Builders of large model cars, boats and small walking robots need a waterproof digital servo, meaning one that shrugs off rain and splashes. It must drop into the standard servo tray they already have. It turns a horn to the angle that a pulse commands and holds it there. They ask for more torque than hobby servos usually give, little free play, and a drive that survives a jammed linkage. The servo is handled, dropped and remounted often. Buyers also choose by looks, so the red and black surface must not chip or peel at edges and screw holes. Builders fit their own M3 screw in the shaft.

| Target or limit | Value |
|---|---|
| Yearly volume | 6,000 |
| Works cost, aim | 60 euros |
| Tray opening; the servo may be tilted in, lead end first | 41 × 21 mm |
| Mounting screws | four, on 48.5 × 10 mm |
| Depth below the tray's face | 35 mm at most |
| Height above it, horn fitted | 20 mm at most |
| Mass with horn | 100 g at most |
| Shaft | 25-tooth servo spline, 5.9 mm, M3 thread |
| Horn's rod points | M3, at 20 and 24 mm |
| Stall torque at 7.4 V | 2.45 N m (25 kg cm) |
| Rated torque | 0.83 N m (3.5 kg at 24 mm) |
| Speed at 7.4 V, no load | 396°/s |
| Travel | 180° for pulses of 0.5 to 2.5 ms |
| Free play at the horn | 1° at most |
| Supply | 5 to 8.4 V |
| Duty | rated torque half the time, in air at 40 °C |
| Jammed rod at either point | no lasting damage |
| Protection | IP54; no immersion |
| Lead | 240 mm free, JR plug |

## Design

**What the numbers ask**

Stall is the hard case. 2.45 N m at the 24 mm rod point is 102 N, and at 20 mm it is 122 N. The tray fixes a body of about 40 × 20 mm, so motor, gears and bearings compete for width.

**Motor and ratio**

The motor stands upright at the end away from the output. A 17 mm motor in a 17.05 mm bore leaves 1.5 mm of wall each side, 1.2 mm under the outside grooves. A 17 × 20 mm coreless motor runs at 18,200 rpm, so 396°/s (66 rpm) needs 276:1.

The controller limits current to 3.4 A:

- Motor torque: 3.76 mN m/A × (3.4 − 0.12) A = 12.3 mN m.
- Output: 12.3 mN m × 276 × 0.73 = 2.48 N m.

The 0.73 is an estimate for four meshes and plain bearings, and the margin is only 1%. Winding drop is 3.4 × 1.95 = 6.6 V, which leaves 0.8 V of a 7.4 V supply for lead and bridge. The 22 AWG lead takes about 0.1 V of that. The plug carries 3 A steadily and 5 A at peak, so the controller also cuts torque after 4 s of stall.

**Fitting 276:1 into 20 mm**

The output wheel is as large as the room allows: 43 teeth of module 0.4, 17.6 mm over the tips in a 17.9 mm room. With a 12-tooth pinion it gives 3.58:1.

| Choice | Alternative | Why it loses |
|---|---|---|
| Four spur stages | Three | The first two would need 8.8:1 each: 79 teeth on 9, or 23.7 mm at module 0.3, the finest we hob |
| Brushed motor | Brushless | Three half-bridges instead of two, against the cost aim |
| Second and third pinions cut on their own shafts | Bored pinions on fixed pins | The second pinion's root is 2.8 mm; a 2 mm bore leaves 0.4 mm under the teeth |
| Bronze bushes for these shafts | Ball bearings | Four more bearings, against the cost aim |
| Milled, anodised case | Die casting | Cheaper, but casting alloys anodise grey and patchy, and paint chips |
| Ring in a coned mouth | Ring in a flat groove | The 1.05 mm wall has no room for a groove and two lands |

The stages are 9:43, 13:47, 11:49 and 12:43. The first gear turns on the third gear's shaft, which saves an axis. The second wheel is a bell over a boss that bridges the motor pinion, so its bearing can stand above that pinion.

**Teeth and shafts at stall**

The last mesh carries 2.45 N m / 8.6 mm = 285 N. Its flank pressure is estimated at 1,700 MPa, still to be tested, so both gears are case-hardened. So are the third wheel and second pinion, which carry about 100 N. The earlier wheels see about 28 N or less and stay in tempered steel. By the same estimate their flanks reach about 1,050 MPa, still to be checked against that steel's limit.

The third shaft is 2.5 mm thick. Its lower bush takes about 165 N, 4.6 mm from the pinion's hub: 165 × 4.6 / 1.51 mm³ = 500 MPa. That falls to a third at rated torque. The notch at the 0.25 mm root fillet comes on top; strength at stall and in fatigue is to be worked out with it.

**Holding the output shaft**

Both bearings are 6 × 13 × 3.5 mm. The lower one sits inside the output wheel, on a post of the deck, so the pair gets 9.6 mm of spacing without extra height.

At stall the mesh puts 82 N on the upper bearing. A rod at the horn's top face, 19.85 mm above the lower bearing, adds 102 × 19.85 / 9.6 = 211 N, which makes 293 N. At the 20 mm point it is 122 × 19.85 / 9.6 + 82 = 334 N, against a static rating of 440 N. With the horn towards the motor, the rod adds to the mesh's 221 N on the lower bearing instead: 122 × 10.25 / 9.6 + 221 = 351 N, against the same rating. A rod 6 mm above the horn brings 122 × 16.25 / 9.6 + 221 = 428 N, which leaves under 3% on an estimated torque, so that height isn't shown to hold. A 6 × 12 × 3 mm upper bearing would get 338 N at the 20 mm point, and is rated 295 N. The larger one costs a 14.4 mm boss and 0.5 mm of height; without that height, 0.25 mm of metal would be left over the shaft ring's seat.

A lug milled on the output wheel meets the ends of a slot at 100° each way, 10° beyond the travel. Stall gives it 2.45 / 7 mm = 350 N. A pressed 2 mm pin, set clear of the upper bearing's way in, would break into the teeth. The sensor, a 220° potentiometer, sits under the deck on the output axis, so no gear play comes between it and the horn.

**Keeping splashes out**

Each case joint has an eight-sided lip inside the corner screws. The mouth round it is coned at 30° and squeezes a 0.6 mm ring by 23%. An O-ring seals the shaft above the upper bearing, and the M3 hole ends blind. The lead leaves through a rubber grommet in a closed window, below the joint and its ring.

**Pieces at 6,000 a year**

| Piece | Material | Process and what it asks |
|---|---|---|
| Top case, middle case, cover | Aluminium 6061-T6 | Milled, anodised; rounded inside corners |
| Horn | Aluminium 6061-T6 | Milled, spline broached, slit, anodised |
| First and second wheels, first pinion | 42CrMo4 | Turned and hobbed |
| Third wheel, second and third pinions | 16MnCr5 | Turned, hobbed, case-hardened; journals ground |
| Output gear | 16MnCr5 | As above, stop lug milled before hardening; nickel plated because it stands outside |
| Motor pinion | Brass | Turned, hobbed |
| Four bushes | Phosphor bronze | Turned, reamed |
| Grommet | NBR | Moulded |
| Board; insulating film | FR4; PET | Etched; die cut |
| Motor, potentiometer, bearings, rings, screws, plug | Bought | Catalogue sizes, no tooling |

Wheels are broached and pressed onto their pinions' shortened teeth. Those teeth carry the torque, so it does not rest on friction.

**Wires, assembly and service**

1. Lower bushes, motor and sensor go into the middle case. The motor's screws enter from above, so they go in before the gears.
2. The first and second gears drop in. The third is meshed with the output gear outside, because the wheels and bearings overlap, and both are lowered together.
3. The upper ring and top case follow.
4. The lead is threaded through the grommet and soldered to the board in the cover. Loops in the motor and sensor wires let the cover lie beside the case while they are soldered.
5. Four M2 × 30 screws clamp all three case pieces. They engage 3.8 mm of thread.

With the horn off, removing these four screws opens the whole servo.

**Check against the brief**

| Target | Verdict |
|---|---|
| Opening, screw pattern | Met: 40 × 20 mm body for 41 × 21 mm, screws on 48.5 × 10 mm; the grommet, 5.6 mm proud, goes in first, tilted |
| Depth / height with horn | Met: 31.8 / 18.3 mm, limits 35 / 20 mm |
| Mass | 94 g estimated, lead included; to be weighed |
| Spline, M3 thread, rod points | Met: 25 teeth on 5.9 mm, M3 6 mm deep, M3 at 20 and 24 mm |
| Stall torque | 2.48 N m estimated, before the shaft ring's drag, so 2.45 isn't shown; the current limit is to be set anew with the faster winding, and tested |
| Rated torque and duty | 1.22² × 1.95 = 2.9 W in the winding; half of it, over 64 cm² at 10 W/m²K, warms the case by about 23 K, before gear friction; the winding's own temperature is to be worked out, and tested |
| Speed | Missed: 18,200 / 276 gives 396°/s before gear and seal drag. The motor needs a faster winding, and a higher current limit to keep the torque; how much is to be tested |
| Travel | Met: ±90°, stops at ±100° |
| Free play | About 0.5° estimated; to be tested |
| Supply | To be tested; at 5 V stall torque falls to 1.85 N m at best, before losses in lead and bridge |
| Jammed rod | Not shown. At steady stall a bearing sees 351 N at 20 mm against a rating of 440 N, or 428 N with the rod 6 mm above the horn, and the last mesh 1,700 MPa. The rotor's momentum in a sudden jam, and the winding's heat at 3.4² × 1.95 = 22.5 W for 4 s, are to be worked out before release, and all of it tested |
| IP54 | To be tested; "waterproof" here means splashes only |
| Surface | Anodised, no coat to peel; wear and drops to be tested |
| Lead | Met: about 270 mm, JR plug |
| Cost | Not costed, which must be done against the 60 euros before release; brushed motor, bronze bushes and bought rings serve it |

Another thin spot is the rear bush's boss, with 0.6 mm of wall towards the first gear's well.

The model below still has the slower winding, which holds up the motor order.

design.py (build123d, millimetres) builds the pieces and their assembly, and ends with product, the parts list, where each made piece names the folder of its shop programs. Part 1 of 2:

FILE: design.py
import math

from build123d import *


# Case. Heights count from the deck, the joint between middle case and top case.
CASE_L, CASE_W, CASE_R = 40, 20, 1.3
FOOT = 0.6  # the screw heads stand proud of the cover
COVER_H, MIDDLE_H = 5.4, 21.8
SEAM = FOOT + COVER_H
DECK = SEAM + MIDDLE_H
SHOULDER_Z, PLATEAU_Z, BOSS_Z = 11.6, 14, 15.7
PLATEAU_L, PLATEAU_W, PLATEAU_REAR_R = 37.6, 17.6, 3
SLOPE_X, SLOPE = -3.5, 3  # the plateau falls toward the motor end
BOSS_D, SHAFT_HOLE_D = 14.4, 6.2
BEVEL, FOOT_R = 0.5, 0.3
LEAD_IN, SEAT_EDGE, EDGE_BREAK = 0.3, 0.2, 0.1

# Mounting tabs: standard servo bay, four holes of 4.5 on 48.5 x 10
TAB_Z, TAB_T, TAB_SPAN, TAB_W, TAB_R = 4, 2.3, 55, 18.6, 0.9
TAB_BLEND_X, TAB_BLEND_R = 21.5, 5
TAB_BEVEL_X, BEVEL_CONE_R = 22.3, 1.5  # the bevel runs out short of the case
MOUNT_L, MOUNT_W, MOUNT_D, MOUNT_SLOT, MOUNT_TIP_R = 48.5, 10, 4.5, 2.8, 0.55

# Cooling grooves round both ends of the middle case
GROOVES, GROOVE_PITCH, GROOVE_W, GROOVE_DEPTH = 5, 3.3, 1, 0.3
GROOVE_END, GROOVE_STEP, GROOVE_RUNOUT_R = 5.6, 2, 5

# Case screws
SCREW_L, SCREW_W = 35.8, 15.8
CASE_SCREW, CASE_SCREW_CLEAR, CASE_THREAD = (2, 30), 2.2, 4.8
CORNER_RELIEF, CORNER_RELIEF_R, CORNER_DEPTH = 4.3, 2.2, 1
SCREW_RING, SCREW_RING_SEAT = (2, 0.6), (3.4, 0.48)

# Both case joints: an eight-sided lip is the pilot in a pocket. The pocket's mouth is coned, and crushes a ring into the lip's foot.
ROOM_WALL, ROOM_CORNER, ROOM_R = 1.05, 5.3, 4.2
DECK_LIP_H, COVER_LIP_H, LIP_T, LIP_PLAY, LIP_ROOM = 2.4, 2, 0.9, 0.03, 2.2
GASKET_CORD, GLAND_W, SEAL_ANGLE = 0.6, 0.6, 30  # 23% squeeze, 84% fill
GLAND_H = GLAND_W / math.tan(math.radians(SEAL_ANGLE))
GASKET_AT = (GLAND_W + LIP_PLAY) / (1 + math.tan(math.radians(45 + SEAL_ANGLE / 2)))  # the cord's middle, from lip and joint face
COVER_FLOOR = 0.9

# Gear train, motor first: module, teeth of pinion and wheel, profile shift, and by how much the teeth of each are thinned.
# The first wheel's thinning takes up the motor's play in its cradle, the output wheel's its nickel and its growth in the quench.
# The first stage is as coarse as the second, the finest module that is hobbed
STAGES = [(0.3, 9, 43, 0.4, 0.015, 0.06), (0.3, 13, 47, 0.5, 0.015, 0.015), (0.3, 11, 49, 0.45, 0.015, 0.015), (0.4, 12, 43, 0.5, 0.008, 0.02)]  # 276 to 1
PRESSURE_ANGLE = 20
MOTOR_PINION, FIRST_PINION, SECOND_PINION, THIRD_PINION = [(m, z, shift, thin) for m, z, _, shift, thin, _ in STAGES]
FIRST_WHEEL, SECOND_WHEEL, THIRD_WHEEL, OUTPUT_WHEEL = [(m, z, -shift, thin) for m, _, z, shift, _, thin in STAGES]
RATIOS = [wheel / pinion for _, pinion, wheel, *_ in STAGES]
CENTRES = [m * (pinion + wheel) / 2 for m, pinion, wheel, *_ in STAGES]
OUTPUT_X = 9.86
CENTRE_X = OUTPUT_X - CENTRES[3]
REAR_X = CENTRE_X - CENTRES[2]
MOTOR_X = CENTRE_X - CENTRES[0]
TRAVEL, STOP_ANGLE = 90, 100  # to each side

# Compound gears: each pinion's shortened teeth are pressed into its wheel, and plain hubs are its thrust faces.
# The second and third pinions are cut on their own shafts, which run in bronze bushes; the first gear turns on the third one's shaft.
CENTRE_BUSH, REAR_BUSH, BUSH_L = (2.5, 4), (2, 3.2), 2.4  # bore and seat
BUSH_TIGHT, BUSH_CLOSING, PROUD = 0.02, 0.01, 0.2  # the bore is reamed over by what the press closes it
SHAFT_PLAY, SHAFT_END_L, SHAFT_ROOT_R, THRUST_PLAY = 0.015, 2.3, 0.25, 0.05
FIRST_BORE = 2.52  # closes by 0.01 under the wheel
STUB_D = {FIRST_PINION: 4.2, SECOND_PINION: 3.6, THIRD_PINION: 5.2}
HUB_D = {FIRST_PINION: 3.4, SECOND_PINION: 2.8, THIRD_PINION: 4.1}
STUB_TIGHT, STUB_FLANK, STUB_HUB_L, TEETH_HUB_L = 0.02, 0.01, 0.2, 0.1  # tight on the tips; the flanks' play takes up a hardened wheel's movement
FIRST_Z, FIRST_WHEEL_T, FIRST_PINION_T = -0.75, 1.2, 1.9
SECOND_Z, SECOND_WHEEL_T, SECOND_PINION_T = 0.7, 1.5, 2.9
BELL_D, BELL_H, BELL_BORE, BELL_TOP = 9.5, 6.6, 7.8, 2
THIRD_Z, THIRD_WHEEL_T, THIRD_PINION_T = 7.6, 2.5, 5
MOTOR_PINION_Z, MOTOR_PINION_T, MOTOR_PINION_BORE = -2, 2.6, 1.48  # pressed on the motor's shaft
WELL_BUSH_Z, BOSS_BUSH_Z = FIRST_Z - STUB_HUB_L - THRUST_PLAY, SECOND_Z + BELL_H - BELL_TOP - STUB_HUB_L - THRUST_PLAY
TOP_BUSH_Z = THIRD_Z + THIRD_WHEEL_T + STUB_HUB_L + 2 * THRUST_PLAY
LONG_SHAFT_L = THIRD_Z - THIRD_PINION_T - TEETH_HUB_L - WELL_BUSH_Z - THRUST_PLAY + SHAFT_END_L

# Output gear: 25T servo spline of 5.9 with an M3 centre thread
TIP_Z = 20.1
OUTPUT_Z, OUTPUT_T = 2.65, 4.8
SPLINE_TEETH, SPLINE_D, SPLINE_ROOT_D, SPLINE_LAND, SPLINE_EDGE = 25, 5.9, 5.3, 0.2, (0.4, 0.6)
JOURNAL_Z, RUNOUT_L = 14.7, 0.9  # the spline's grooves run out up a cone, which leads bearing and ring onto the journal
TIP_THREAD, TIP_SINK_D = (3, 6), 4
TIP_CORE, DRILL_POINT = (2.5, 7), 0.75  # the core hole goes on below the thread
COLLAR_D, COLLAR_R, OUTPUT_HUB_D = 6.6, 0.2, 15.2
UPPER_BEARING, LOWER_BEARING = (6, 13, 3.5), (6, 13, 3.5)  # both 618/6
UPPER_BEARING_Z, LOWER_BEARING_Z, END_PLAY = 10.3, 0.7, 0.1
RING_TIGHT, RING_PLAY = 0.008, 0.005  # the rings that turn with the gear are pressed, the two that stand still are pushed
JOURNAL_D, LOWER_SEAT_D = UPPER_BEARING[0] + RING_TIGHT, LOWER_BEARING[1] - RING_TIGHT
UPPER_SEAT_D, POST_D = UPPER_BEARING[1] + RING_PLAY, LOWER_BEARING[0] - RING_PLAY
UPPER_SEAT_Z = UPPER_BEARING_Z + UPPER_BEARING[2] + THRUST_PLAY
RACE_DEPTH, RACE_PLAY = 0.1, 0.01
LOWER_RELIEF, UPPER_RELIEF = (11.4, 0.2), (11.4, 0.1)  # the shoulders touch the outer rings only
SOCKET_L, SOCKET_W, SOCKET_H, SOCKET_R = 3.9, 1.92, 2.8, 0.8  # the sensor's slit shaft springs into it and has no play
STOP_X, STOP_LUG_W, STOP_LUG_H, STOP_LUG_TURN = 7, 1.6, 2.35, 5  # the lug stays inside the teeth's roots, and meets its stops outside the bearing's way; it reaches 5 degrees to each side, and its round ends
SHAFT_RING, SHAFT_RING_SEAT = (6, 0.8), (7.3, 1.1)

# Inside of the top case
GEAR_ROOM_Z, UPPER_ROOM_R, STOP_SLOT_W, BEARING_WAY_D = 7.8, 7.9, 2, 13.5
CEILING_Z = TOP_BUSH_Z + PROUD

# Deck and inside of the middle case
DECK_T, CRADLE_PLAY, CRADLE_WALL, BAY_WALL, BAY_R = 4, 0.05, 1.1, 1.5, 3.2
WELL_D, PINION_ROOM_D, PINION_ROOM_Z = 13.6, 4.1, 1  # the well centres the first gear until its shaft comes
REAR_BOSS_D, POST_FOOT_D, POST_BORE = 7.2, 7.4, 3.3
WELL_Z, REAR_BOSS_Z, POST_TOP = WELL_BUSH_Z - PROUD, BOSS_BUSH_Z - PROUD, LOWER_BEARING_Z + LOWER_BEARING[2] - END_PLAY
SMALL_SCREW, SMALL_CLEAR, SMALL_SINK = (1.6, 4), 1.8, (3.5, 1.8)

# Coreless motor 1720; its tags stand on a plastic brush cap
MOTOR_D, MOTOR_L, MOTOR_CAP, MOTOR_NOSE = 17, 20, (15.4, 4.4), (4, 0.8)
MOTOR_SHAFT_D, MOTOR_PLAY, MOTOR_SCREW_Y, MOTOR_THREAD = 1.5, 0.03, 5.5, 2.6
MOTOR_TAG, MOTOR_TAG_X, MOTOR_TAG_Y = (1.2, 0.3, 1.4), 4.5, 4.5
MOTOR_WIRE_D, MOTOR_LOOP_X, MOTOR_LOOP_Z, MOTOR_LOOP_R = 1.1, 1, 14.5, 3.5  # the loop in its wires lets the cover lie beside the case

# Potentiometer
POT_L, POT_W, POT_H, POT_R, POT_SLOT, POT_PLAY = 10, 9.6, 4.8, 1.6, 1.2, 0.05
POT_EAR_Y, POT_EAR_W, POT_EAR_T = 6.6, 3.4, 1
POT_SHAFT_D, POT_SHAFT_PLAY, POT_FLATS, POT_FLAT_L, POT_SHAFT_Z = 3, 0.03, 2, 3, 6.9
POT_SLIT_W, POT_SLIT_L = 0.6, 6
POT_TAG, POT_TAG_X, POT_TAG_PITCH = (0.3, 0.9, 2), 3.8, 2.5
POT_Z = POT_SLOT - DECK_T
SLACK_Y, SLACK_PITCH, SLACK_R, SLACK_LEAN = -5.2, 1, 2.4, 1.2  # its wires have such a loop too, which leans away from the bay's cut corner

# The board is screwed on two bosses of the cover, beside the motor; its origin lies over the middle of the cover
BOARD_T, BOARD_W, BOARD_REAR, BOARD_FRONT, BOARD_CORNER, BOARD_R, BOARD_Z = 0.8, 15, 1.9, 16.2, 3.2, 1, 5.6
BOARD_SCREW_X, BOARD_SCREW_Y, BOARD_BOSS_D, BOARD_BOSS_R = 12, 5.3, 3.4, 1.6
BOARD_THREAD, BOARD_CORE = 3.75, (1.25, 4.3)
MOTOR_HOLE_D, LEAD_HOLE_D, SENSOR_HOLE_D = 0.8, 1, 0.7
LEAD_PADS = [(14.4, y) for y in (-2, 0, 2)]  # ground, supply, signal
MOTOR_PADS = [(3.2, y) for y in (-5.6, 5.6)]
SENSOR_PADS = [(x, 6.4) for x in (5.5, 7.1, 8.7)]  # 3.3 V, wiper, ground
FILM_T, FILM_GAP, FILM_FRONT = 0.2, 0.2, 8.5

# Grommet and lead. The grommet snaps into a closed window of the cover, below the case joint and its ring.
WIRE_D, WIRE_PITCH, SENSOR_WIRE_D, LEAD_Z = 1.3, 1.35, 0.7, 4.3
GROMMET_ROOT, GROMMET_SLEEVE, GROMMET_TIP, GROMMET_MOUTH = (7, 3.8), (6.7, 3.5), (6.2, 3.2), (4.6, 1.7, 0.3)
GROMMET_COLLAR, GROMMET_L, GROMMET_R, GROMMET_EDGE_R, GROMMET_SEAM = 1.6, 5.6, 0.6, 0.3, (0.2, 0.1)
WIRE_HOLE_D, WIRE_WEB = 1.2, 0.4  # the grommet grips each wire of the ribbon
WINDOW_W, WINDOW_H = 5.4, 2.6
NECK_L, NECK_PLAY = 2.15, 0.2  # the play is room for the bead to bulge: 88% fill
BEAD_X, BEAD_FOOT, BEAD_CREST, BEAD_OVER = 1, 0.7, 0.2, 0.2  # the window squeezes the rubber round the wires by 28%
BARB_L, BARB_LAND, BARB_OVER = 1.1, 0.3, 0.3
COIL = [(32.5, -1, 6), (38.5, -2.5, 11), (44, -3.5, 16.5), (49, -4.5, 22), (52, -5, 27.5), (52.3, -5.5, 32), (50, -5.5, 35.3), (45.5, -5.5, 37), (40.5, -5.5, 37.3),
        (35.5, -5, 36), (30.5, -4.5, 32.3), (26, -3.5, 27), (24, -2.5, 21.5), (25.5, -1, 16.5), (30.5, 0, 13), (36.5, 1.5, 11.5), (43.5, 2.3, 12), (50.5, 3, 15.5),
        (55.5, 3.5, 19.5), (57.5, 4, 25), (55.5, 4, 30.5), (51, 4, 35.3), (45.5, 3.5, 37), (38.5, 2.5, 37), (33, 2.5, 35), (28.8, 2, 31), (27, 2.5, 25), (28.5, 3.5, 19.5),
        (32, 4.8, 14.5), (36.3, 6, 11.8), (41.5, 6.7, 12.5), (46.3, 7.2, 15.5), (47.8, 7.4, 20), (45, 7.5, 24.5), (39.5, 7.5, 27), (33.5, 7.3, 27.5), (28, 7, 26),
        (23.5, 6.5, 22), (21.7, 6, 16), (23.5, 5.5, 10), (29, 5.5, 5), (34.5, 6, 2.8), (40.5, 7.2, 1.6)]

# JR servo plug, three sockets at 2.54
PLUG_L, PLUG_W, PLUG_T, PLUG_PITCH, PLUG_GRIP, PLUG_KEY = 14, 7.7, 2.6, 2.54, (4.8, 0.2), 0.5
PLUG_WINDOW, PLUG_LATCH, PLUG_CELL, PLUG_MOUTH = (6, 11), (3.3, 1.4), 1.7, 1.2
CONTACT_L, CONTACT_W, CONTACT_X, CONTACT_R = 11, 1.4, 2, 0.3
PLUG_AT, PLUG_TURN, PLUG_PITCH_UP, PLUG_ROLL = (47.7, 9.4, 2.1), 15, 7, -12

# Horn
HORN_HUB_D, HORN_T, HORN_W, HORN_ARM_T, HORN_BLEND_R = 14.8, 5.6, 7.2, 3.7, 5
HORN_HOLES, HORN_THREAD_D, HORN_BOSS_D, HORN_WAIST_R = (20, 24), 3, 5.6, 2.1
HORN_SINK, HORN_HOLE_D, HORN_SLIT, HORN_RELIEF = (8.2, 1), 3.1, 0.7, (9.2, 2.6)
HORN_SPLINE_H, HORN_SPLINE_PLAY = 3.4, 0.05
CLAMP_SCREW, CLAMP_X, CLAMP_Y, CLAMP_Z, CLAMP_NOTCH, CLAMP_NOTCH_R = (1.6, 8), 4.5, 3, 1.8, (4.2, 4), 0.8
HORN_AT, HORN_TURN = (-12.6, -28.5, 0), 2.4

# ISO 7045 and ISO 4762 heads: diameter, height, width of the recess
PAN_HEADS, CAP_HEAD = {2: (4, 1.6, 2), 1.6: (3.2, 1.3, 1.6)}, (3, 1.6, 1.5)

UP = (Align.CENTER, Align.CENTER, Align.MIN)
DOWN = (Align.CENTER, Align.CENTER, Align.MAX)
SCREWS = [(x * SCREW_L / 2, y * SCREW_W / 2) for x, y in ((1, -1), (1, 1), (-1, 1), (-1, -1))]
MOUNTS = [(x * MOUNT_L / 2, y * MOUNT_W / 2) for x, y in ((1, -1), (1, 1), (-1, 1), (-1, -1))]
MOTOR_SCREWS = [(MOTOR_X, y) for y in (-MOTOR_SCREW_Y, MOTOR_SCREW_Y)]
POT_SCREWS = [(OUTPUT_X, y) for y in (-POT_EAR_Y, POT_EAR_Y)]
BOARD_SCREWS = [(BOARD_SCREW_X, y) for y in (-BOARD_SCREW_Y, BOARD_SCREW_Y)]
DECK_BUSHES = [(CENTRE_X, WELL_BUSH_Z, CENTRE_BUSH[1]), (REAR_X, BOSS_BUSH_Z, REAR_BUSH[1])]
GROOVE_LEVELS = [-MIDDLE_H / 2 + GROOVE_PITCH * ((GROOVES - 1) / 2 - k) for k in range(GROOVES)]


def level(z):
    return Plane.XY.offset(z)


def polar(radius, degrees):
    return radius * math.cos(math.radians(degrees)), radius * math.sin(math.radians(degrees))


def rim(builder, z):
    """The edges that lie at height z."""
    return builder.edges().filter_by(lambda e: abs(e.bounding_box().min.Z - z) < 1e-4 and abs(e.bounding_box().max.Z - z) < 1e-4)


def circles(builder, z, d):
    return rim(builder, z).filter_by(GeomType.CIRCLE).filter_by(lambda e: abs(e.radius - d / 2) < 1e-4)


def plateau_height(x):
    return PLATEAU_Z - max(SLOPE_X - x, 0) * math.tan(math.radians(SLOPE))


# Teeth

def tip_d(gear):
    module, teeth, shift, _ = gear
    return module * (teeth + 2 + 2 * shift)


def root_d(gear):
    module, teeth, shift, _ = gear
    return module * (teeth - 2.5 + 2 * shift)


def half_tooth(gear, radius, play=0):
    """Half the angle that an involute tooth takes up at a radius, with play on each flank."""
    module, teeth, shift, thinning = gear
    pitch, pressure = module * teeth / 2, math.radians(PRESSURE_ANGLE)
    thickness = module * (math.pi / 2 + 2 * shift * math.tan(pressure)) - thinning + 2 * play
    there = math.acos(min(pitch * math.cos(pressure) / radius, 1))
    return math.degrees(thickness / (2 * pitch) + math.tan(pressure) - pressure - math.tan(there) + there)


def toothed(gear):
    """A spur gear's outline, with a tooth on +X."""
    module, teeth, *_ = gear
    root, tip = root_d(gear) / 2, tip_d(gear) / 2
    start = max(root, module * teeth / 2 * math.cos(math.radians(PRESSURE_ANGLE)))
    flank = [(r, half_tooth(gear, r)) for r in (start + (tip - start) * f for f in (0, 0.15, 0.4, 0.7, 1))]
    foot, land, pitch = flank[0][1], flank[-1][1], 360 / teeth
    with BuildSketch() as outline:
        with BuildLine():
            for at in (k * pitch for k in range(teeth)):
                for side in (-1, 1):
                    Spline(*[polar(r, at + side * half) for r, half in flank])
                    if start > root:
                        Line(polar(root, at + side * foot), polar(start, at + side * foot))
                CenterArc((0, 0), tip, at - land, 2 * land)
                CenterArc((0, 0), root, at + foot, pitch - 2 * foot)
        make_face()
    return outline.sketch


def stub_pilot_d(pinion):
    """The drill nearest to the base circle, so that the wheel clears the fillets that the hob leaves at the pinion's roots."""
    module, teeth, *_ = pinion
    return round(module * teeth * math.cos(math.radians(PRESSURE_ANGLE)), 1)


def stub_sink_d(pinion):
    return STUB_D[pinion] + 2 * EDGE_BREAK


def stub_hole(pinion):
    """The broached hole that takes a pinion's shortened teeth. It grips their tips."""
    inside, outside = stub_pilot_d(pinion) / 2, (STUB_D[pinion] - STUB_TIGHT) / 2
    side = [(r, half_tooth(pinion, r, STUB_FLANK)) for r in (inside, (inside + outside) / 2, outside)]
    foot, land, pitch = side[0][1], side[-1][1], 360 / pinion[1]
    with BuildSketch() as outline:
        with BuildLine():
            for at in (k * pitch for k in range(pinion[1])):
                for way in (-1, 1):
                    Polyline(*[polar(r, at + way * half) for r, half in side])
                CenterArc((0, 0), outside, at - land, 2 * land)
                CenterArc((0, 0), inside, at + foot, pitch - 2 * foot)
        make_face()
    return outline.sketch


def spline_corners(play=0):
    """The corners of the 25T spline; with play, those of the hole that takes it."""
    pitch, land = 360 / SPLINE_TEETH, math.degrees(SPLINE_LAND / SPLINE_D)
    root, tip = SPLINE_ROOT_D / 2 + play, SPLINE_D / 2 + play
    tooth = [(root, land / 2 - pitch / 2), (tip, -land), (tip, land), (root, pitch / 2 - land / 2)]
    return [polar(r, k * pitch + at) for k in range(SPLINE_TEETH) for r, at in tooth]


# Outlines of the case

def case_outline():
    with BuildSketch() as outline:
        RectangleRounded(CASE_L, CASE_W, CASE_R)
    return outline.sketch


def room_corners(grow=0):
    x, y = CASE_L / 2 - ROOM_WALL + grow, CASE_W / 2 - ROOM_WALL + grow
    cut = ROOM_CORNER + grow * (2 - math.sqrt(2))
    return [(x, cut - y), (x, y - cut), (x - cut, y), (cut - x, y), (-x, y - cut), (-x, cut - y), (cut - x, -y), (x - cut, -y)]


def room_outline(grow=0):
    """The eight-sided room between the corner screws."""
    with BuildSketch() as outline:
        Polygon(*room_corners(grow), align=None)
        fillet(outline.vertices(), ROOM_R + grow)
    return outline.sketch


def tab_outline():
    """Both tabs, with their open mounting holes."""
    with BuildSketch() as outline:
        RectangleRounded(TAB_SPAN, TAB_W, TAB_R)
        with Locations(*MOUNTS):
            Circle(MOUNT_D / 2, mode=Mode.SUBTRACT)
        with GridLocations(TAB_SPAN, MOUNT_W, 2, 2):
            Rectangle(TAB_SPAN - MOUNT_L, MOUNT_SLOT, mode=Mode.SUBTRACT)
        fillet(outline.vertices().filter_by(lambda v: abs(abs(abs(v.Y) - MOUNT_W / 2) - MOUNT_SLOT / 2) < 1e-4), MOUNT_TIP_R)
    return outline.sketch


def tab_root_outline():
    """The case's sides run into the narrower tabs."""
    step = (CASE_W - TAB_W) / 2
    run = math.sqrt(TAB_BLEND_R ** 2 - (TAB_BLEND_R - step) ** 2)
    with BuildSketch() as outline:
        Rectangle(2 * TAB_BEVEL_X, TAB_W)
        Rectangle(2 * TAB_BLEND_X, CASE_W)
        with GridLocations(2 * TAB_BLEND_X, TAB_W + 2 * TAB_BLEND_R, 2, 2):
            Circle(TAB_BLEND_R, mode=Mode.SUBTRACT)
        Rectangle(TAB_SPAN, MOUNT_W + MOUNT_D + 4 * BEVEL, mode=Mode.SUBTRACT)
        Rectangle(2 * (TAB_BLEND_X - run), CASE_W)
    return outline.sketch


def plateau_outline():
    with BuildSketch() as outline:
        Rectangle(PLATEAU_L, PLATEAU_W)
        fillet(outline.vertices().group_by(Axis.X)[0], PLATEAU_REAR_R)
        fillet(outline.vertices().group_by(Axis.X)[-1], CASE_R)
    return outline.sketch


def upper_room_outline():
    """Room for the upper gears, the bearing's way and the stop lug's sweep; the round ends of the sweep are the stops."""
    half = STOP_ANGLE + STOP_LUG_TURN - math.degrees((STOP_SLOT_W - STOP_LUG_W) / 2 / STOP_X)
    with BuildSketch() as outline:
        SlotCenterPoint(((CENTRE_X + REAR_X) / 2, 0), (CENTRE_X, 0), 2 * UPPER_ROOM_R)
        with Locations((OUTPUT_X, 0)):
            Circle(BEARING_WAY_D / 2)
            SlotArc(Edge.make_circle(STOP_X, start_angle=-half, end_angle=half), STOP_SLOT_W)
    return outline.sketch


def bay_outline():
    """The room for board and sensor beside the motor's cradle."""
    with BuildSketch() as outline:
        add(room_outline(ROOM_WALL - BAY_WALL))
        with Locations((MOTOR_X, 0)):
            Circle(MOTOR_D / 2 + CRADLE_WALL, mode=Mode.SUBTRACT)
            Rectangle(CASE_L, CASE_W, align=(Align.MAX, Align.CENTER), mode=Mode.SUBTRACT)
        fillet(outline.vertices().group_by(Axis.X)[0], BAY_R)
    return outline.sketch


def groove_ends(k):
    """Where groove k ends on the front and the back, as distances from the middle, for the end that is seen on the right."""
    return GROOVE_END + GROOVE_STEP * (GROOVES - 1 - k), GROOVE_END + GROOVE_STEP * k


def groove_runout():
    return math.sqrt(GROOVE_RUNOUT_R ** 2 - (GROOVE_RUNOUT_R - GROOVE_DEPTH) ** 2)


def groove_outline(k):
    """One groove round each end; the back is the front turned about."""
    front, back = (end + groove_runout() for end in groove_ends(k))
    with BuildSketch() as half:
        for start, side, align in ((front, -1, Align.MAX), (back, 1, Align.MIN)):
            with Locations((start, 0)):
                Rectangle(CASE_L / 2, CASE_W, align=(Align.MIN, align))
            with Locations((start, side * (CASE_W / 2 - GROOVE_DEPTH + GROOVE_RUNOUT_R))):
                Circle(GROOVE_RUNOUT_R)
        RectangleRounded(CASE_L - 2 * GROOVE_DEPTH, CASE_W - 2 * GROOVE_DEPTH, CASE_R - GROOVE_DEPTH, mode=Mode.SUBTRACT)
    with BuildSketch() as outline:
        with PolarLocations(0, 2):
            add(half.sketch)
    return outline.sketch


# Case

def make_top_case():
    tab_top = TAB_Z + TAB_T
    with BuildPart() as plateau:
        with BuildSketch(level(SHOULDER_Z)):
            add(plateau_outline())
        extrude(amount=PLATEAU_Z - SHOULDER_Z)
        split(bisect_by=Plane((SLOPE_X, 0, PLATEAU_Z), z_dir=(-math.sin(math.radians(SLOPE)), 0, math.cos(math.radians(SLOPE)))), keep=Keep.BOTTOM)
        chamfer(plateau.edges().filter_by(lambda e: e.bounding_box().min.Z > SHOULDER_Z + BEVEL and (e.center() - Vector(SLOPE_X, 0, PLATEAU_Z)).length > BEVEL), BEVEL)
    with BuildPart() as tabs:
        with BuildSketch(level(TAB_Z)):
            add(tab_outline())
        extrude(amount=TAB_T)
        chamfer(rim(tabs, tab_top), BEVEL)
        with BuildSketch(level(TAB_Z)):
            add(tab_root_outline())
        extrude(amount=TAB_T)
        with Locations(level(tab_top)), GridLocations(2 * TAB_BEVEL_X, TAB_W + 2 * (BEVEL_CONE_R - BEVEL), 2, 2):
            Cone(0, BEVEL_CONE_R, BEVEL_CONE_R, align=DOWN, mode=Mode.SUBTRACT)
    with BuildPart() as coves:  # the blend between each tab and the case's end
        with BuildSketch(level(TAB_Z)):
            Rectangle(TAB_SPAN, 2 * CASE_W)
        extrude(amount=TAB_T)
        with BuildSketch(level(tab_top)):
            add(case_outline())
        extrude(amount=2 * FOOT_R)
        fillet(rim(coves, tab_top).filter_by(lambda e: abs(e.center().X) < CASE_L / 2 + FOOT_R and abs(e.center().Y) < CASE_W / 2 + FOOT_R), FOOT_R)
        with BuildSketch(level(tab_top)):
            Rectangle(2 * TAB_BEVEL_X, TAB_W)
            add(tab_root_outline())
        extrude(amount=2 * FOOT_R, mode=Mode.INTERSECT)
    with BuildPart() as case:
        extrude(case_outline(), amount=SHOULDER_Z)
        chamfer(rim(case, SHOULDER_Z), BEVEL)
        add(plateau.part)
        fillet(rim(case, SHOULDER_Z).filter_by(lambda e: abs(e.center().X) < PLATEAU_L / 2 + FOOT_R and abs(e.center().Y) < PLATEAU_W / 2 + 1e-3), FOOT_R)
        with Locations((OUTPUT_X, 0, PLATEAU_Z)):
            Cylinder(BOSS_D / 2, BOSS_Z - PLATEAU_Z, align=UP)
        chamfer(circles(case, BOSS_Z, BOSS_D), BEVEL)
        fillet(circles(case, PLATEAU_Z, BOSS_D), FOOT_R)
        add(tabs.part)
        add(coves.part)

        # Gear room, gasket gland and stops
        extrude(room_outline(), amount=GEAR_ROOM_Z, mode=Mode.SUBTRACT)
        chamfer(case.faces().sort_by(Axis.Z)[0].inner_wires()[0].edges(), GLAND_W, GLAND_H, reference=case.faces().sort_by(Axis.Z)[0])
        extrude(upper_room_outline(), amount=CEILING_Z, mode=Mode.SUBTRACT)

        # Seats of the upper bearing, the shaft ring and the bushes
        relief_top, ring_r = UPPER_SEAT_Z + UPPER_RELIEF[1], SHAFT_RING_SEAT[0] / 2
        with Locations((OUTPUT_X, 0)):
            Cylinder(UPPER_SEAT_D / 2, UPPER_SEAT_Z, align=UP, mode=Mode.SUBTRACT)
            Cylinder(UPPER_RELIEF[0] / 2, relief_top, align=UP, mode=Mode.SUBTRACT)
            Cylinder(ring_r, UPPER_SEAT_Z + SHAFT_RING_SEAT[1], align=UP, mode=Mode.SUBTRACT)
            Cylinder(SHAFT_HOLE_D / 2, BOSS_Z, align=UP, mode=Mode.SUBTRACT)
        with Locations((OUTPUT_X, 0, relief_top)):
            Cone(ring_r + LEAD_IN * math.tan(math.radians(SEAL_ANGLE)), ring_r, LEAD_IN, align=UP, mode=Mode.SUBTRACT)
        for x, _, seat in DECK_BUSHES:
            with Locations((x, 0)):
                Cylinder(seat / 2, TOP_BUSH_Z + BUSH_L, align=UP, mode=Mode.SUBTRACT)
        chamfer([edge for d in (CENTRE_BUSH[1], REAR_BUSH[1], UPPER_SEAT_D) for edge in circles(case, CEILING_Z, d)], SEAT_EDGE)
        with Locations(*SCREWS):
            Cylinder(CASE_SCREW[0] / 2, CASE_THREAD, align=UP, mode=Mode.SUBTRACT)
    return case.part


def rear_boss_outline():
    with BuildSketch() as outline:
        with Locations((REAR_X, 0)):
            Circle(REAR_BOSS_D / 2)
        with Locations((CENTRE_X, 0)):
            Circle(WELL_D / 2, mode=Mode.SUBTRACT)
    return outline.sketch


def pot_slot_outline():
    with BuildSketch() as outline:
        with Locations((OUTPUT_X, 0)):
            RectangleRounded(POT_L + 2 * POT_PLAY, POT_W + 2 * POT_PLAY, POT_R)
    return outline.sketch


def make_middle_case():
    with BuildPart() as case:
        extrude(case_outline(), amount=-MIDDLE_H)
        for k, z in enumerate(GROOVE_LEVELS):
            with BuildSketch(level(z)):
                add(groove_outline(k))
            extrude(amount=GROOVE_W / 2, both=True, mode=Mode.SUBTRACT)

        # Deck with its lip, the post of the lower bearing, the second gear's boss and the first gear's well
        with BuildSketch():
            add(room_outline(-LIP_PLAY))
            add(room_outline(-LIP_T), mode=Mode.SUBTRACT)
        extrude(amount=DECK_LIP_H)
        chamfer(case.faces().sort_by(Axis.Z)[-1].outer_wire().edges(), LEAD_IN)
        with Locations((OUTPUT_X, 0)):
            Cylinder(POST_FOOT_D / 2, LOWER_BEARING_Z, align=UP)
            Cylinder(POST_D / 2, POST_TOP, align=UP)
        chamfer(circles(case, POST_TOP, POST_D), LEAD_IN)
        extrude(rear_boss_outline(), amount=REAR_BOSS_Z)
        with Locations((CENTRE_X, 0)):
            Cylinder(WELL_D / 2, -WELL_Z, align=DOWN, mode=Mode.SUBTRACT)

        # Room for the cover's lip and gasket, motor cradle, bay and sensor slot
        with BuildSketch(level(-MIDDLE_H)):
            add(room_outline())
        extrude(amount=LIP_ROOM, mode=Mode.SUBTRACT)
        chamfer(case.faces().sort_by(Axis.Z)[0].inner_wires()[0].edges(), GLAND_W, GLAND_H, reference=case.faces().sort_by(Axis.Z)[0])
        with BuildSketch(level(-MIDDLE_H)):
            add(bay_outline())
            with Locations((MOTOR_X, 0)):
                Circle((MOTOR_D + CRADLE_PLAY) / 2)
        extrude(amount=MIDDLE_H - DECK_T, mode=Mode.SUBTRACT)
        chamfer(circles(case, LIP_ROOM - MIDDLE_H, MOTOR_D + CRADLE_PLAY), LEAD_IN)
        with BuildSketch(level(-DECK_T)):
            add(pot_slot_outline())
        extrude(amount=POT_SLOT, mode=Mode.SUBTRACT)
        with Locations((MOTOR_X, 0, -DECK_T)):
            Cylinder(PINION_ROOM_D / 2, DECK_T + PINION_ROOM_Z, align=UP, mode=Mode.SUBTRACT)

        # Seats of the bushes, and screw holes
        for x, z, seat in DECK_BUSHES:
            with Locations((x, 0, z)):
                Cylinder(seat / 2, BUSH_L, align=DOWN, mode=Mode.SUBTRACT)
            chamfer(circles(case, z - PROUD, seat), SEAT_EDGE)
        with Locations((OUTPUT_X, 0)):
            Hole(POST_BORE / 2)
        with Locations(*MOTOR_SCREWS):
            CounterBoreHole(SMALL_CLEAR / 2, SMALL_SINK[0] / 2, SMALL_SINK[1], DECK_T)
        with Locations(*POT_SCREWS):
            Hole(SMALL_SCREW[0] / 2, DECK_T)
        with Locations(*SCREWS):
            Hole(CASE_SCREW_CLEAR / 2)
    return case.part


def corner_reliefs():
    """The four corners that are cut back for the screw heads."""
    with BuildSketch() as outline:
        with GridLocations(CASE_L, CASE_W, 2, 2):
            RectangleRounded(2 * CORNER_RELIEF, 2 * CORNER_RELIEF, CORNER_RELIEF_R)
    return outline.sketch


def cover_pocket_outline():
    """The cover's floor; the two bosses of the board blend into its wall."""
    with BuildSketch() as outline:
        add(room_outline(-LIP_T - BOARD_BOSS_R))
        with Locations(*BOARD_SCREWS):
            Circle(BOARD_BOSS_D / 2 + BOARD_BOSS_R, mode=Mode.SUBTRACT)
        offset(amount=BOARD_BOSS_R)
    return outline.sketch


def window_outline(grow=0):
    with BuildSketch() as outline:
        SlotOverall(WINDOW_W + 2 * grow, WINDOW_H + 2 * grow)
    return outline.sketch


def make_bottom_cover():
    boss_top = BOARD_Z - SEAM
    with BuildPart() as cover:
        extrude(case_outline(), amount=-COVER_H)
        with BuildSketch(level(-COVER_H)):
            add(corner_reliefs())
        extrude(amount=CORNER_DEPTH, mode=Mode.SUBTRACT)

        # Lip, pocket, the board's bosses, the grommet's window and the seats of the screw rings
        extrude(room_outline(-LIP_PLAY), amount=COVER_LIP_H)
        chamfer(rim(cover, COVER_LIP_H), LEAD_IN)
        with BuildSketch(level(boss_top)):
            add(room_outline(-LIP_T))
        extrude(amount=COVER_H, mode=Mode.SUBTRACT)
        chamfer(cover.faces().sort_by(Axis.Z)[-1].inner_wires()[0].edges(), SEAT_EDGE)
        with BuildSketch(level(COVER_FLOOR - COVER_H)):
            add(cover_pocket_outline())
        extrude(amount=COVER_H - COVER_FLOOR + boss_top, mode=Mode.SUBTRACT)
        with Locations(level(boss_top)), Locations(*BOARD_SCREWS):
            CounterBoreHole(BOARD_CORE[0] / 2, SMALL_SCREW[0] / 2, BOARD_THREAD, BOARD_CORE[1])
        with BuildSketch(Plane.YZ.offset(CASE_L / 2)):
            with Locations((0, LEAD_Z - SEAM)):
                add(window_outline())
        extrude(amount=-NECK_L - BARB_L, mode=Mode.SUBTRACT)
        chamfer(cover.faces().sort_by(Axis.X)[-1].inner_wires()[0].edges(), SEAT_EDGE)
        with Locations(Plane((0, 0, CORNER_DEPTH - COVER_H), x_dir=(1, 0, 0), z_dir=(0, 0, -1))), Locations(*SCREWS):
            CounterBoreHole(CASE_SCREW_CLEAR / 2, SCREW_RING_SEAT[0] / 2, SCREW_RING_SEAT[1])
    return cover.part


# Gears

def make_motor_pinion():
    with BuildPart() as pinion:
        extrude(toothed(MOTOR_PINION), amount=MOTOR_PINION_T)
        Hole(MOTOR_PINION_BORE / 2)
    return pinion.part


def compound_pinion(gear, face, wheel):
    """Full teeth below z = 0, which is the shoulder; shortened teeth with a lead-in above it, for the wheel; a plain hub at each end."""
    with BuildPart() as pinion:
        Cylinder(STUB_D[gear] / 2, wheel, align=UP)
        chamfer(circles(pinion, wheel, STUB_D[gear]), LEAD_IN)
        extrude(toothed(gear), amount=wheel, mode=Mode.INTERSECT)
        extrude(toothed(gear), amount=-face)
        with Locations((0, 0, -face - TEETH_HUB_L)):
            Cylinder(HUB_D[gear] / 2, TEETH_HUB_L + face + wheel + STUB_HUB_L, align=UP)
    return pinion.part


def make_first_pinion():
    with BuildPart() as pinion:
        add(compound_pinion(FIRST_PINION, FIRST_PINION_T, FIRST_WHEEL_T))
        Hole(FIRST_BORE / 2)
        chamfer(pinion.edges().filter_by(GeomType.CIRCLE).filter_by(lambda e: abs(e.radius - FIRST_BORE / 2) < 1e-4), SEAT_EDGE)
    return pinion.part


def shaft_pinion(gear, face, wheel, bush, below):
    """With a journal beyond each hub; the one on the side of the teeth is as long as below."""
    d, low, high = bush[0] - SHAFT_PLAY, -face - TEETH_HUB_L, wheel + STUB_HUB_L
    with BuildPart() as pinion:
        add(compound_pinion(gear, face, wheel))
        with Locations((0, 0, low - below)):
            Cylinder(d / 2, below + high - low + SHAFT_END_L, align=UP)
        fillet(circles(pinion, low, d) + circles(pinion, high, d), SHAFT_ROOT_R)
        chamfer(circles(pinion, low - below, d) + circles(pinion, high + SHAFT_END_L, d), SEAT_EDGE)
    return pinion.part


def make_second_pinion():
    return shaft_pinion(SECOND_PINION, SECOND_PINION_T, BELL_TOP, REAR_BUSH, SHAFT_END_L)


def make_third_pinion():
    return shaft_pinion(THIRD_PINION, THIRD_PINION_T, THIRD_WHEEL_T, CENTRE_BUSH, LONG_SHAFT_L)


def flat_wheel(gear, face, pinion):
    """The toothed hole is countersunk on both faces."""
    sink = stub_sink_d(pinion) / 2
    with BuildPart() as wheel:
        with BuildSketch():
            add(toothed(gear))
            add(stub_hole(pinion), mode=Mode.SUBTRACT)
        extrude(amount=face)
        Cone(sink, 0, sink, align=UP, mode=Mode.SUBTRACT)
        with Locations((0, 0, face)):
            Cone(0, sink, sink, align=DOWN, mode=Mode.SUBTRACT)
    return wheel.part


def make_first_wheel():
    return flat_wheel(FIRST_WHEEL, FIRST_WHEEL_T, FIRST_PINION)


def make_third_wheel():
    return flat_wheel(THIRD_WHEEL, THIRD_WHEEL_T, THIRD_PINION)


def make_second_wheel():
    sink = stub_sink_d(SECOND_PINION) / 2
    with BuildPart() as wheel:
        extrude(toothed(SECOND_WHEEL), amount=SECOND_WHEEL_T)
        Cylinder(BELL_D / 2, BELL_H, align=UP)
        chamfer(circles(wheel, BELL_H, BELL_D), LEAD_IN)
        Cylinder(BELL_BORE / 2, BELL_H - BELL_TOP, align=UP, mode=Mode.SUBTRACT)
        extrude(stub_hole(SECOND_PINION), amount=BELL_H, mode=Mode.SUBTRACT)
        with Locations((0, 0, BELL_H)):
            Cone(0, sink, sink, align=DOWN, mode=Mode.SUBTRACT)
    return wheel.part


def socket_outline():
    with BuildSketch() as outline:
        RectangleRounded(SOCKET_L, SOCKET_W, SOCKET_R)
    return outline.sketch


def make_output_gear():
    """The wheel's underside lies on z = 0."""
    tip, journal, collar, hub = (z - OUTPUT_Z for z in (TIP_Z, JOURNAL_Z, UPPER_BEARING_Z, LOWER_BEARING_Z))
    floor = hub + LOWER_BEARING[2] + LOWER_RELIEF[1]
    with BuildPart() as spline:
        with Locations((0, 0, tip)):
            Cylinder(SPLINE_D / 2, tip - journal, align=DOWN)
        chamfer(circles(spline, tip, SPLINE_D), *SPLINE_EDGE, reference=spline.faces().sort_by(Axis.Z)[-1])
        with BuildSketch():
            Polygon(*spline_corners(), align=None)
        extrude(amount=tip, mode=Mode.INTERSECT)
    with BuildPart() as gear:
        extrude(toothed(OUTPUT_WHEEL), amount=OUTPUT_T)
        Cylinder(OUTPUT_HUB_D / 2, -hub, align=DOWN)
        Cylinder(COLLAR_D / 2, collar, align=UP)
        fillet(circles(gear, OUTPUT_T, COLLAR_D), COLLAR_R)
        Cylinder(JOURNAL_D / 2, journal, align=UP)
        with Locations((0, 0, journal)):
            Cone(JOURNAL_D / 2, SPLINE_ROOT_D / 2 - EDGE_BREAK / 2, RUNOUT_L, align=UP)
        add(spline.part)
        with Locations((0, 0, tip)):
            CounterSinkHole(TIP_THREAD[0] / 2, TIP_SINK_D / 2, TIP_THREAD[1], 90)
            Hole(TIP_CORE[0] / 2, TIP_CORE[1])
        with Locations((0, 0, tip - TIP_CORE[1])):
            Cone(0, TIP_CORE[0] / 2, DRILL_POINT, align=DOWN, mode=Mode.SUBTRACT)

        # Stop lug, the lower bearing's seat, and the sensor's socket
        with BuildSketch(level(OUTPUT_T)):
            SlotArc(Edge.make_circle(STOP_X, start_angle=-STOP_LUG_TURN, end_angle=STOP_LUG_TURN), STOP_LUG_W)
        extrude(amount=STOP_LUG_H)
        with Locations((0, 0, hub)):
            Cylinder(LOWER_SEAT_D / 2, LOWER_BEARING[2], align=UP, mode=Mode.SUBTRACT)
            Cylinder(LOWER_RELIEF[0] / 2, floor - hub, align=UP, mode=Mode.SUBTRACT)
        chamfer(circles(gear, hub, LOWER_SEAT_D), LEAD_IN)
        with BuildSketch(level(floor)):
            add(socket_outline())
        extrude(amount=SOCKET_H, mode=Mode.SUBTRACT)
        chamfer(rim(gear, floor).filter_by(lambda e: e.length < SOCKET_L), LEAD_IN)
    return gear.part


def shaft_bush(bore, seat):
    """The thrust face lies on z = 0."""
    with BuildPart() as bush:
        Cylinder((seat + BUSH_TIGHT) / 2, BUSH_L, align=UP)
        Hole((bore + BUSH_CLOSING) / 2)
        chamfer(circles(bush, BUSH_L, seat + BUSH_TIGHT) + circles(bush, 0, bore + BUSH_CLOSING), SEAT_EDGE)
    return bush.part


def make_centre_bush():
    return shaft_bush(*CENTRE_BUSH)


def make_rear_bush():
    return shaft_bush(*REAR_BUSH)


# Horn

def horn_outline():
    with BuildSketch() as outline:
        Circle(HORN_HUB_D / 2)
        SlotCenterPoint((HORN_HOLES[-1] / 2, 0), (HORN_HOLES[-1], 0), HORN_W)
        fillet(outline.vertices().filter_by(lambda v: 0 < v.X < HORN_HUB_D / 2 and abs(v.Y) > 1), HORN_BLEND_R)
    return outline.sketch


def horn_boss_outline():
    half, reach = (HORN_HOLES[1] - HORN_HOLES[0]) / 2, HORN_BOSS_D / 2 + HORN_WAIST_R
    aside = math.sqrt(reach ** 2 - half ** 2)
    touch = HORN_BOSS_D / 2 / reach
    with BuildSketch() as outline:
        with Locations((HORN_HOLES[0] + half, 0)):
            Rectangle(2 * half * (1 - touch), 2 * aside * touch)
            with GridLocations(0, 2 * aside, 1, 2):
                Circle(HORN_WAIST_R, mode=Mode.SUBTRACT)
            with GridLocations(2 * half, 0, 2, 1):
                Circle(HORN_BOSS_D / 2)
    return outline.sketch


def horn_notches():
    with BuildSketch() as outline:
        with PolarLocations(0, 2), Locations((CLAMP_X, -CLAMP_Y)):
            RectangleRounded(CLAMP_NOTCH[0], HORN_HUB_D / 2, CLAMP_NOTCH_R, align=(Align.CENTER, Align.MAX))
    return outline.sketch


def make_horn():
    with BuildPart() as horn:
        Cylinder(HORN_HUB_D / 2, HORN_T, align=UP)
        with BuildSketch(level(HORN_T)):
            add(horn_outline())
        extrude(amount=-HORN_ARM_T)
        extrude(horn_boss_outline(), amount=HORN_T)
        with Locations((0, 0, HORN_T)):
            CounterBoreHole(HORN_HOLE_D / 2, HORN_SINK[0] / 2, HORN_SINK[1])
        fillet(circles(horn, HORN_T - HORN_SINK[1], HORN_SINK[0]), FOOT_R)
        with Locations(*[(x, 0, HORN_T) for x in HORN_HOLES]):
            CounterSinkHole(HORN_THREAD_D / 2, HORN_THREAD_D / 2 + EDGE_BREAK, counter_sink_angle=90)
        with BuildSketch():  # 25T servo spline
            Polygon(*spline_corners(HORN_SPLINE_PLAY), align=None)
        extrude(amount=HORN_SPLINE_H, mode=Mode.SUBTRACT)

        # Split clamp: two screws cross the slit from opposite sides
        extrude(horn_notches(), amount=CLAMP_NOTCH[1], mode=Mode.SUBTRACT)
        for side in (1, -1):
            with Locations(Plane((side * CLAMP_X, -side * CLAMP_Y, CLAMP_Z), z_dir=(0, -side, 0))):
                CounterBoreHole(CLAMP_SCREW[0] / 2, SMALL_CLEAR / 2, CLAMP_Y, HORN_HUB_D)
        with Locations((HORN_RELIEF[0], 0)):
            Hole(HORN_RELIEF[1] / 2)
            Box(2 * HORN_HUB_D, HORN_SLIT, HORN_T, align=(Align.MAX, Align.CENTER, Align.MIN), mode=Mode.SUBTRACT)
    return horn.part

# Grommet, board and its insulation

def make_grommet():
    """The origin lies on the case's end face, in the middle of the lead."""
    with BuildPart() as seam:  # the mould's parting line, along both sides
        with BuildSketch(level(-GROMMET_SEAM[0] / 2)):
            side = [(GROMMET_COLLAR, GROMMET_SLEEVE[0] / 2 + GROMMET_SEAM[1]), (GROMMET_L - GROMMET_EDGE_R, GROMMET_TIP[0] / 2 + GROMMET_SEAM[1])]
            Polygon(*[(x, -y) for x, y in side], *side[::-1], align=None)
        extrude(amount=GROMMET_SEAM[0])
    with BuildPart() as grommet:
        with BuildSketch(Plane.YZ):
            RectangleRounded(*GROMMET_ROOT, GROMMET_R)
        extrude(amount=GROMMET_COLLAR)
        for x, size in ((GROMMET_COLLAR, GROMMET_SLEEVE), (GROMMET_L, GROMMET_TIP)):
            with BuildSketch(Plane.YZ.offset(x)):
                RectangleRounded(*size, GROMMET_R)
        loft()
        fillet(grommet.faces().sort_by(Axis.X)[-1].edges(), GROMMET_EDGE_R)
        add(seam.part)
        with BuildSketch(Plane.YZ.offset(GROMMET_L)):
            RectangleRounded(*GROMMET_MOUTH[:2], GROMMET_R)
        extrude(amount=-GROMMET_MOUTH[2], mode=Mode.SUBTRACT)

        # Neck with its sealing bead, and the barb behind the wall
        neck = [(0, -NECK_PLAY), (BEAD_X - BEAD_FOOT / 2, -NECK_PLAY), (BEAD_X - BEAD_CREST / 2, BEAD_OVER), (BEAD_X + BEAD_CREST / 2, BEAD_OVER),
                (BEAD_X + BEAD_FOOT / 2, -NECK_PLAY), (NECK_L, -NECK_PLAY)]
        barb = [(NECK_L, BARB_OVER), (NECK_L + BARB_LAND, BARB_OVER), (NECK_L + BARB_L, -NECK_PLAY)]
        for sections in (neck, barb):
            for depth, grow in sections:
                with BuildSketch(Plane.YZ.offset(-depth)):
                    add(window_outline(grow))
            loft(ruled=True)
        extrude(Plane.YZ * lead_section(), amount=GROMMET_L, both=True, mode=Mode.SUBTRACT)
    return grommet.part


def lead_section():
    with BuildSketch() as section:
        with GridLocations(WIRE_PITCH, 0, 3, 1):
            Circle(WIRE_HOLE_D / 2)
        Rectangle(2 * WIRE_PITCH, WIRE_WEB)
    return section.sketch


def board_outline():
    with BuildSketch() as outline:
        with Locations((BOARD_REAR, 0)):
            Rectangle(BOARD_FRONT - BOARD_REAR, BOARD_W, align=(Align.MIN, Align.CENTER))
        chamfer(outline.vertices().group_by(Axis.X)[-1], BOARD_CORNER)
        fillet(outline.vertices().group_by(Axis.X)[0], BOARD_R)
    return outline.sketch


def make_board():
    with BuildPart() as board:
        extrude(board_outline(), amount=BOARD_T)
        for places, d in ((BOARD_SCREWS, SMALL_CLEAR), (MOTOR_PADS, MOTOR_HOLE_D), (LEAD_PADS, LEAD_HOLE_D), (SENSOR_PADS, SENSOR_HOLE_D)):
            with Locations(*places):
                Hole(d / 2)
    return board.part


def film_corners():
    """The cover's floor under the motor's tags and wires, as far as the bosses."""
    rear = room_corners(-LIP_T - FILM_GAP)[3:7]
    return [(FILM_FRONT, rear[0][1]), *rear, (FILM_FRONT, rear[-1][1])]


def make_film():
    with BuildPart() as film:
        with BuildSketch() as outline:
            Polygon(*film_corners(), align=None)
            fillet(outline.vertices(), ROOM_R - LIP_T - FILM_GAP)
        extrude(amount=FILM_T)
    return film.part


# Bought parts

def make_motor():
    """The front face lies on z = 0."""
    with BuildPart() as motor:
        Cylinder(MOTOR_D / 2, MOTOR_L - MOTOR_CAP[1], align=DOWN)
        chamfer(motor.edges().filter_by(GeomType.CIRCLE), LEAD_IN)
        Cylinder(MOTOR_CAP[0] / 2, MOTOR_L, align=DOWN)
        chamfer(rim(motor, -MOTOR_L), LEAD_IN)
        Cylinder(MOTOR_NOSE[0] / 2, MOTOR_NOSE[1], align=UP)
        with Locations((0, 0, -MOTOR_L)):
            Cylinder(MOTOR_NOSE[0] / 2, MOTOR_NOSE[1], align=DOWN)
            with Locations((MOTOR_TAG_X, 0)), GridLocations(0, 2 * MOTOR_TAG_Y, 1, 2):
                Box(*MOTOR_TAG, align=DOWN)
        with GridLocations(0, 2 * MOTOR_SCREW_Y, 1, 2):
            Hole(SMALL_SCREW[0] / 2, MOTOR_THREAD)
        Hole(MOTOR_SHAFT_D / 2 + MOTOR_PLAY, MOTOR_L)
    return motor.part


def make_motor_shaft():
    tip = DECK_T + MOTOR_PINION_Z + MOTOR_PINION_T
    with BuildPart() as shaft:
        with Locations((0, 0, tip)):
            Cylinder(MOTOR_SHAFT_D / 2, MOTOR_L + tip - END_PLAY, align=DOWN)
        chamfer(shaft.edges().sort_by(Axis.Z)[-1], EDGE_BREAK)
    return shaft.part


def make_pot():
    """The front face lies on z = 0."""
    with BuildPart() as pot:
        with BuildSketch():
            RectangleRounded(POT_L, POT_W, POT_R)
        extrude(amount=-POT_H)
        with BuildSketch(level(-POT_SLOT)):
            SlotCenterToCenter(2 * POT_EAR_Y, POT_EAR_W, rotation=90)
        extrude(amount=-POT_EAR_T)
        with GridLocations(0, 2 * POT_EAR_Y, 1, 2):
            Hole(SMALL_CLEAR / 2)
        with Locations((POT_TAG_X, 0, -POT_H)), GridLocations(0, POT_TAG_PITCH, 1, 3):
            Box(*POT_TAG, align=DOWN)
        Hole(POT_SHAFT_D / 2 + POT_SHAFT_PLAY, POT_H - POT_EAR_T)
    return pot.part


def make_pot_shaft():
    """As sold; the socket closes its slit a little."""
    top = POT_SHAFT_Z - POT_Z
    with BuildPart() as shaft:
        with Locations((0, 0, top)):
            Cylinder(POT_SHAFT_D / 2, top + POT_H - POT_EAR_T - END_PLAY, align=DOWN)
        with Locations((0, 0, top)), GridLocations(0, POT_FLATS + POT_SHAFT_D, 1, 2):
            Box(POT_SHAFT_D, POT_SHAFT_D, POT_FLAT_L, align=DOWN, mode=Mode.SUBTRACT)
        chamfer(rim(shaft, top).filter_by(Axis.X), SEAT_EDGE)
        with Locations((0, 0, top)):
            Box(POT_SHAFT_D, POT_SLIT_W, POT_SLIT_L, align=DOWN, mode=Mode.SUBTRACT)
    return shaft.part


def make_inner_ring(bearing):
    """With its balls and cage."""
    bore, outside, width = bearing
    wall = (outside - bore) / 8
    with BuildPart() as ring:
        Cylinder(bore / 2 + wall, width, align=UP)
        Hole(bore / 2)
        chamfer(ring.edges().filter_by(GeomType.CIRCLE), EDGE_BREAK)
        with Locations((0, 0, width / 2)):
            Torus((bore + outside) / 4, wall + RACE_DEPTH)
    return ring.part


def make_outer_ring(bearing):
    bore, outside, width = bearing
    wall = (outside - bore) / 8
    with BuildPart() as ring:
        Cylinder(outside / 2, width, align=UP)
        Hole(outside / 2 - wall)
        chamfer(ring.edges().filter_by(GeomType.CIRCLE), EDGE_BREAK)
        with Locations((0, 0, width / 2)):
            Torus((bore + outside) / 4, wall + RACE_DEPTH + RACE_PLAY, mode=Mode.SUBTRACT)
    return ring.part


def make_pan_screw(d, length):
    head, height, recess = PAN_HEADS[d]
    with BuildPart() as screw:
        Cylinder(head / 2, height, align=UP)
        fillet(screw.edges().sort_by(Axis.Z)[-1], height / 2)
        Cylinder(d / 2, length, align=DOWN)
        chamfer(screw.edges().sort_by(Axis.Z)[0], d / 8)
        with Locations((0, 0, height)), PolarLocations(0, 2, angular_range=180):
            Box(recess, recess / 4, height / 2, align=DOWN, mode=Mode.SUBTRACT)
    return screw.part


def make_cap_screw(d, length):
    head, height, key = CAP_HEAD
    with BuildPart() as screw:
        Cylinder(head / 2, height, align=UP)
        fillet(screw.edges().sort_by(Axis.Z)[-1], d / 8)
        Cylinder(d / 2, length, align=DOWN)
        chamfer(screw.edges().sort_by(Axis.Z)[0], d / 8)
        with BuildSketch(level(height)):
            RegularPolygon(key / 2, 6, major_radius=False)
        extrude(amount=-height / 2, mode=Mode.SUBTRACT)
    return screw.part


def make_o_ring(bore, cord):
    """As sold, not squeezed."""
    with BuildPart() as ring:
        Torus((bore + cord) / 2, cord / 2)
    return ring.part


def make_gasket():
    """A thin O-ring, as it lies round the lip before the joint squeezes it."""
    path = room_outline(GASKET_AT - LIP_PLAY).wire()
    with BuildPart() as ring:
        with BuildSketch(Plane(path @ 0, z_dir=path % 0)):
            Circle(GASKET_CORD / 2)
        sweep(path=path)
    return ring.part


def make_plug():
    """The origin lies in the middle of the rear face."""
    ahead = (Align.MIN, Align.CENTER, Align.CENTER)
    with BuildPart() as plug:
        Box(PLUG_L, PLUG_W, PLUG_T, align=ahead)
        chamfer(plug.edges().filter_by(Axis.X).group_by(Axis.Z)[0], PLUG_KEY)
        chamfer(plug.faces().sort_by(Axis.X)[-1].edges(), PLUG_GRIP[1])
        Box(PLUG_GRIP[0], PLUG_W + 2 * PLUG_GRIP[1], PLUG_T, align=ahead)
        with GridLocations(0, PLUG_PITCH, 1, 3):
            Box(CONTACT_X + CONTACT_L, PLUG_CELL, PLUG_CELL, align=ahead, mode=Mode.SUBTRACT)
            Box(PLUG_L, PLUG_MOUTH, PLUG_MOUTH, align=ahead, mode=Mode.SUBTRACT)
        with BuildSketch(level(PLUG_T / 2)):
            with Locations((PLUG_WINDOW[0], 0)):
                Rectangle(PLUG_WINDOW[1] - PLUG_WINDOW[0], 2 * PLUG_PITCH + PLUG_CELL + PLUG_GRIP[1], align=ahead[:2])
                with GridLocations(0, PLUG_PITCH, 1, 3):
                    Rectangle(*PLUG_LATCH, align=ahead[:2], mode=Mode.SUBTRACT)
        extrude(amount=(PLUG_CELL - PLUG_T) / 2 - PLUG_KEY, mode=Mode.SUBTRACT)
    return plug.part


def make_contact():
    ahead = (Align.MIN, Align.CENTER, Align.CENTER)
    with BuildPart() as contact:
        Box(CONTACT_L, CONTACT_W, PLUG_CELL, align=ahead)
        fillet(contact.edges().filter_by(Axis.X), CONTACT_R)
        with Locations((CONTACT_L / 2, 0, 0)):
            Box(CONTACT_L, CONTACT_W / 2, CONTACT_W / 2, align=ahead, mode=Mode.SUBTRACT)
    return contact.part


def placed(x, z, turn=0, over=False):
    """On the centre line at a height above the deck, turned about its axis, and upside down if over."""
    return Location((x, 0, DECK + z)) * Rot(0, 0, turn) * Rot(180 * over, 0, 0)


# The first gear and the rotor are turned so that their teeth stand in their neighbours' gaps.
FIRST_TURN = 180 + 180 / FIRST_PINION[1]
MOTOR_TURN = 180 / MOTOR_PINION[1] - (FIRST_TURN - 180) * RATIOS[0]
PLUG_PLACE = Location(PLUG_AT) * Rot(0, 0, PLUG_TURN) * Rot(0, -PLUG_PITCH_UP, 0) * Rot(PLUG_ROLL, 0, 0)
HORN_PLACE = Location(HORN_AT) * Rot(0, 0, HORN_TURN)
OVER = Rot(180, 0, 0)


def lead_wire(k):
    """From its pad through the grommet, round the coil and into its contact."""
    side, (x, y) = k - 1, LEAD_PADS[k]
    way = list((Location((0, 0, 0), PLUG_PLACE.orientation) * Pos(1, 0, 0)).position)
    contact = [list((PLUG_PLACE * Pos(at, side * PLUG_PITCH * spread, 0)).position) for at, spread in ((-1, 0.9), (CONTACT_X, 1))]
    start = [["case", [x, y, LEAD_Z], [1, 0, 0]]]
    through = [["case", [at, side * WIRE_PITCH, LEAD_Z], [1, 0, 0]] for at in (CASE_L / 2 - NECK_L - BARB_L, CASE_L / 2 + GROMMET_L)]
    line = [through[-1][1], *[[cx, cy + side * WIRE_PITCH, cz] for cx, cy, cz in COIL], contact[0]]
    coil = [["case", b, list((Vector(c) - Vector(a)).normalized())] for a, b, c in zip(line, line[1:], line[2:])]
    return start + through + coil + [["case", at, way] for at in contact]


def motor_wire(k):
    """From its tag up past the board, round a loop in the bay and down to its pad."""
    y, r, z = (2 * k - 1) * MOTOR_TAG_Y, MOTOR_LOOP_R, DECK - DECK_T - MOTOR_L - MOTOR_WIRE_D + LEAD_IN
    ahead, up, down = [1, 0, 0], [0, 0, 1], [0, 0, -1]
    way = [([MOTOR_X + MOTOR_TAG_X + MOTOR_TAG[0] / 2, y, z], ahead), ([MOTOR_LOOP_X - r, y, z], ahead), ([MOTOR_LOOP_X, y, z + r], up), ([MOTOR_LOOP_X, y, MOTOR_LOOP_Z], up),
           ([MOTOR_LOOP_X + r, y, MOTOR_LOOP_Z + r], ahead), ([MOTOR_LOOP_X + 2 * r, y, MOTOR_LOOP_Z], down), ([*MOTOR_PADS[k], BOARD_Z + BOARD_T], down)]
    return [["case", at, heading] for at, heading in way]


def sensor_wire(k):
    """From its tag round a loop across the bay to its pad."""
    (pad_x, pad_y), r, tag_z = SENSOR_PADS[k], SLACK_R, DECK + POT_Z - POT_H - POT_TAG[2]
    x, front, back, down = OUTPUT_X + POT_TAG_X + (k - 1) * SLACK_PITCH, [0, -1, 0], [0, 1, 0], [0, 0, -1]
    way = [([OUTPUT_X + POT_TAG_X, (k - 1) * POT_TAG_PITCH, tag_z], down), ([x, SLACK_Y, tag_z - r], front), ([x - SLACK_LEAN, SLACK_Y - r, tag_z - 2 * r], down),
           ([x - SLACK_LEAN, SLACK_Y, tag_z - 3 * r], back), ([pad_x, pad_y - r, BOARD_Z + BOARD_T + r], back), ([pad_x, pad_y, BOARD_Z + BOARD_T], down)]
    return [["case", at, heading] for at, heading in way]


if __name__ == "__main__":
    centre_bush, rear_bush, gasket, contact = make_centre_bush(), make_rear_bush(), make_gasket(), make_contact()
    case_screw, small_screw, clamp_screw = make_pan_screw(*CASE_SCREW), make_pan_screw(*SMALL_SCREW), make_cap_screw(*CLAMP_SCREW)
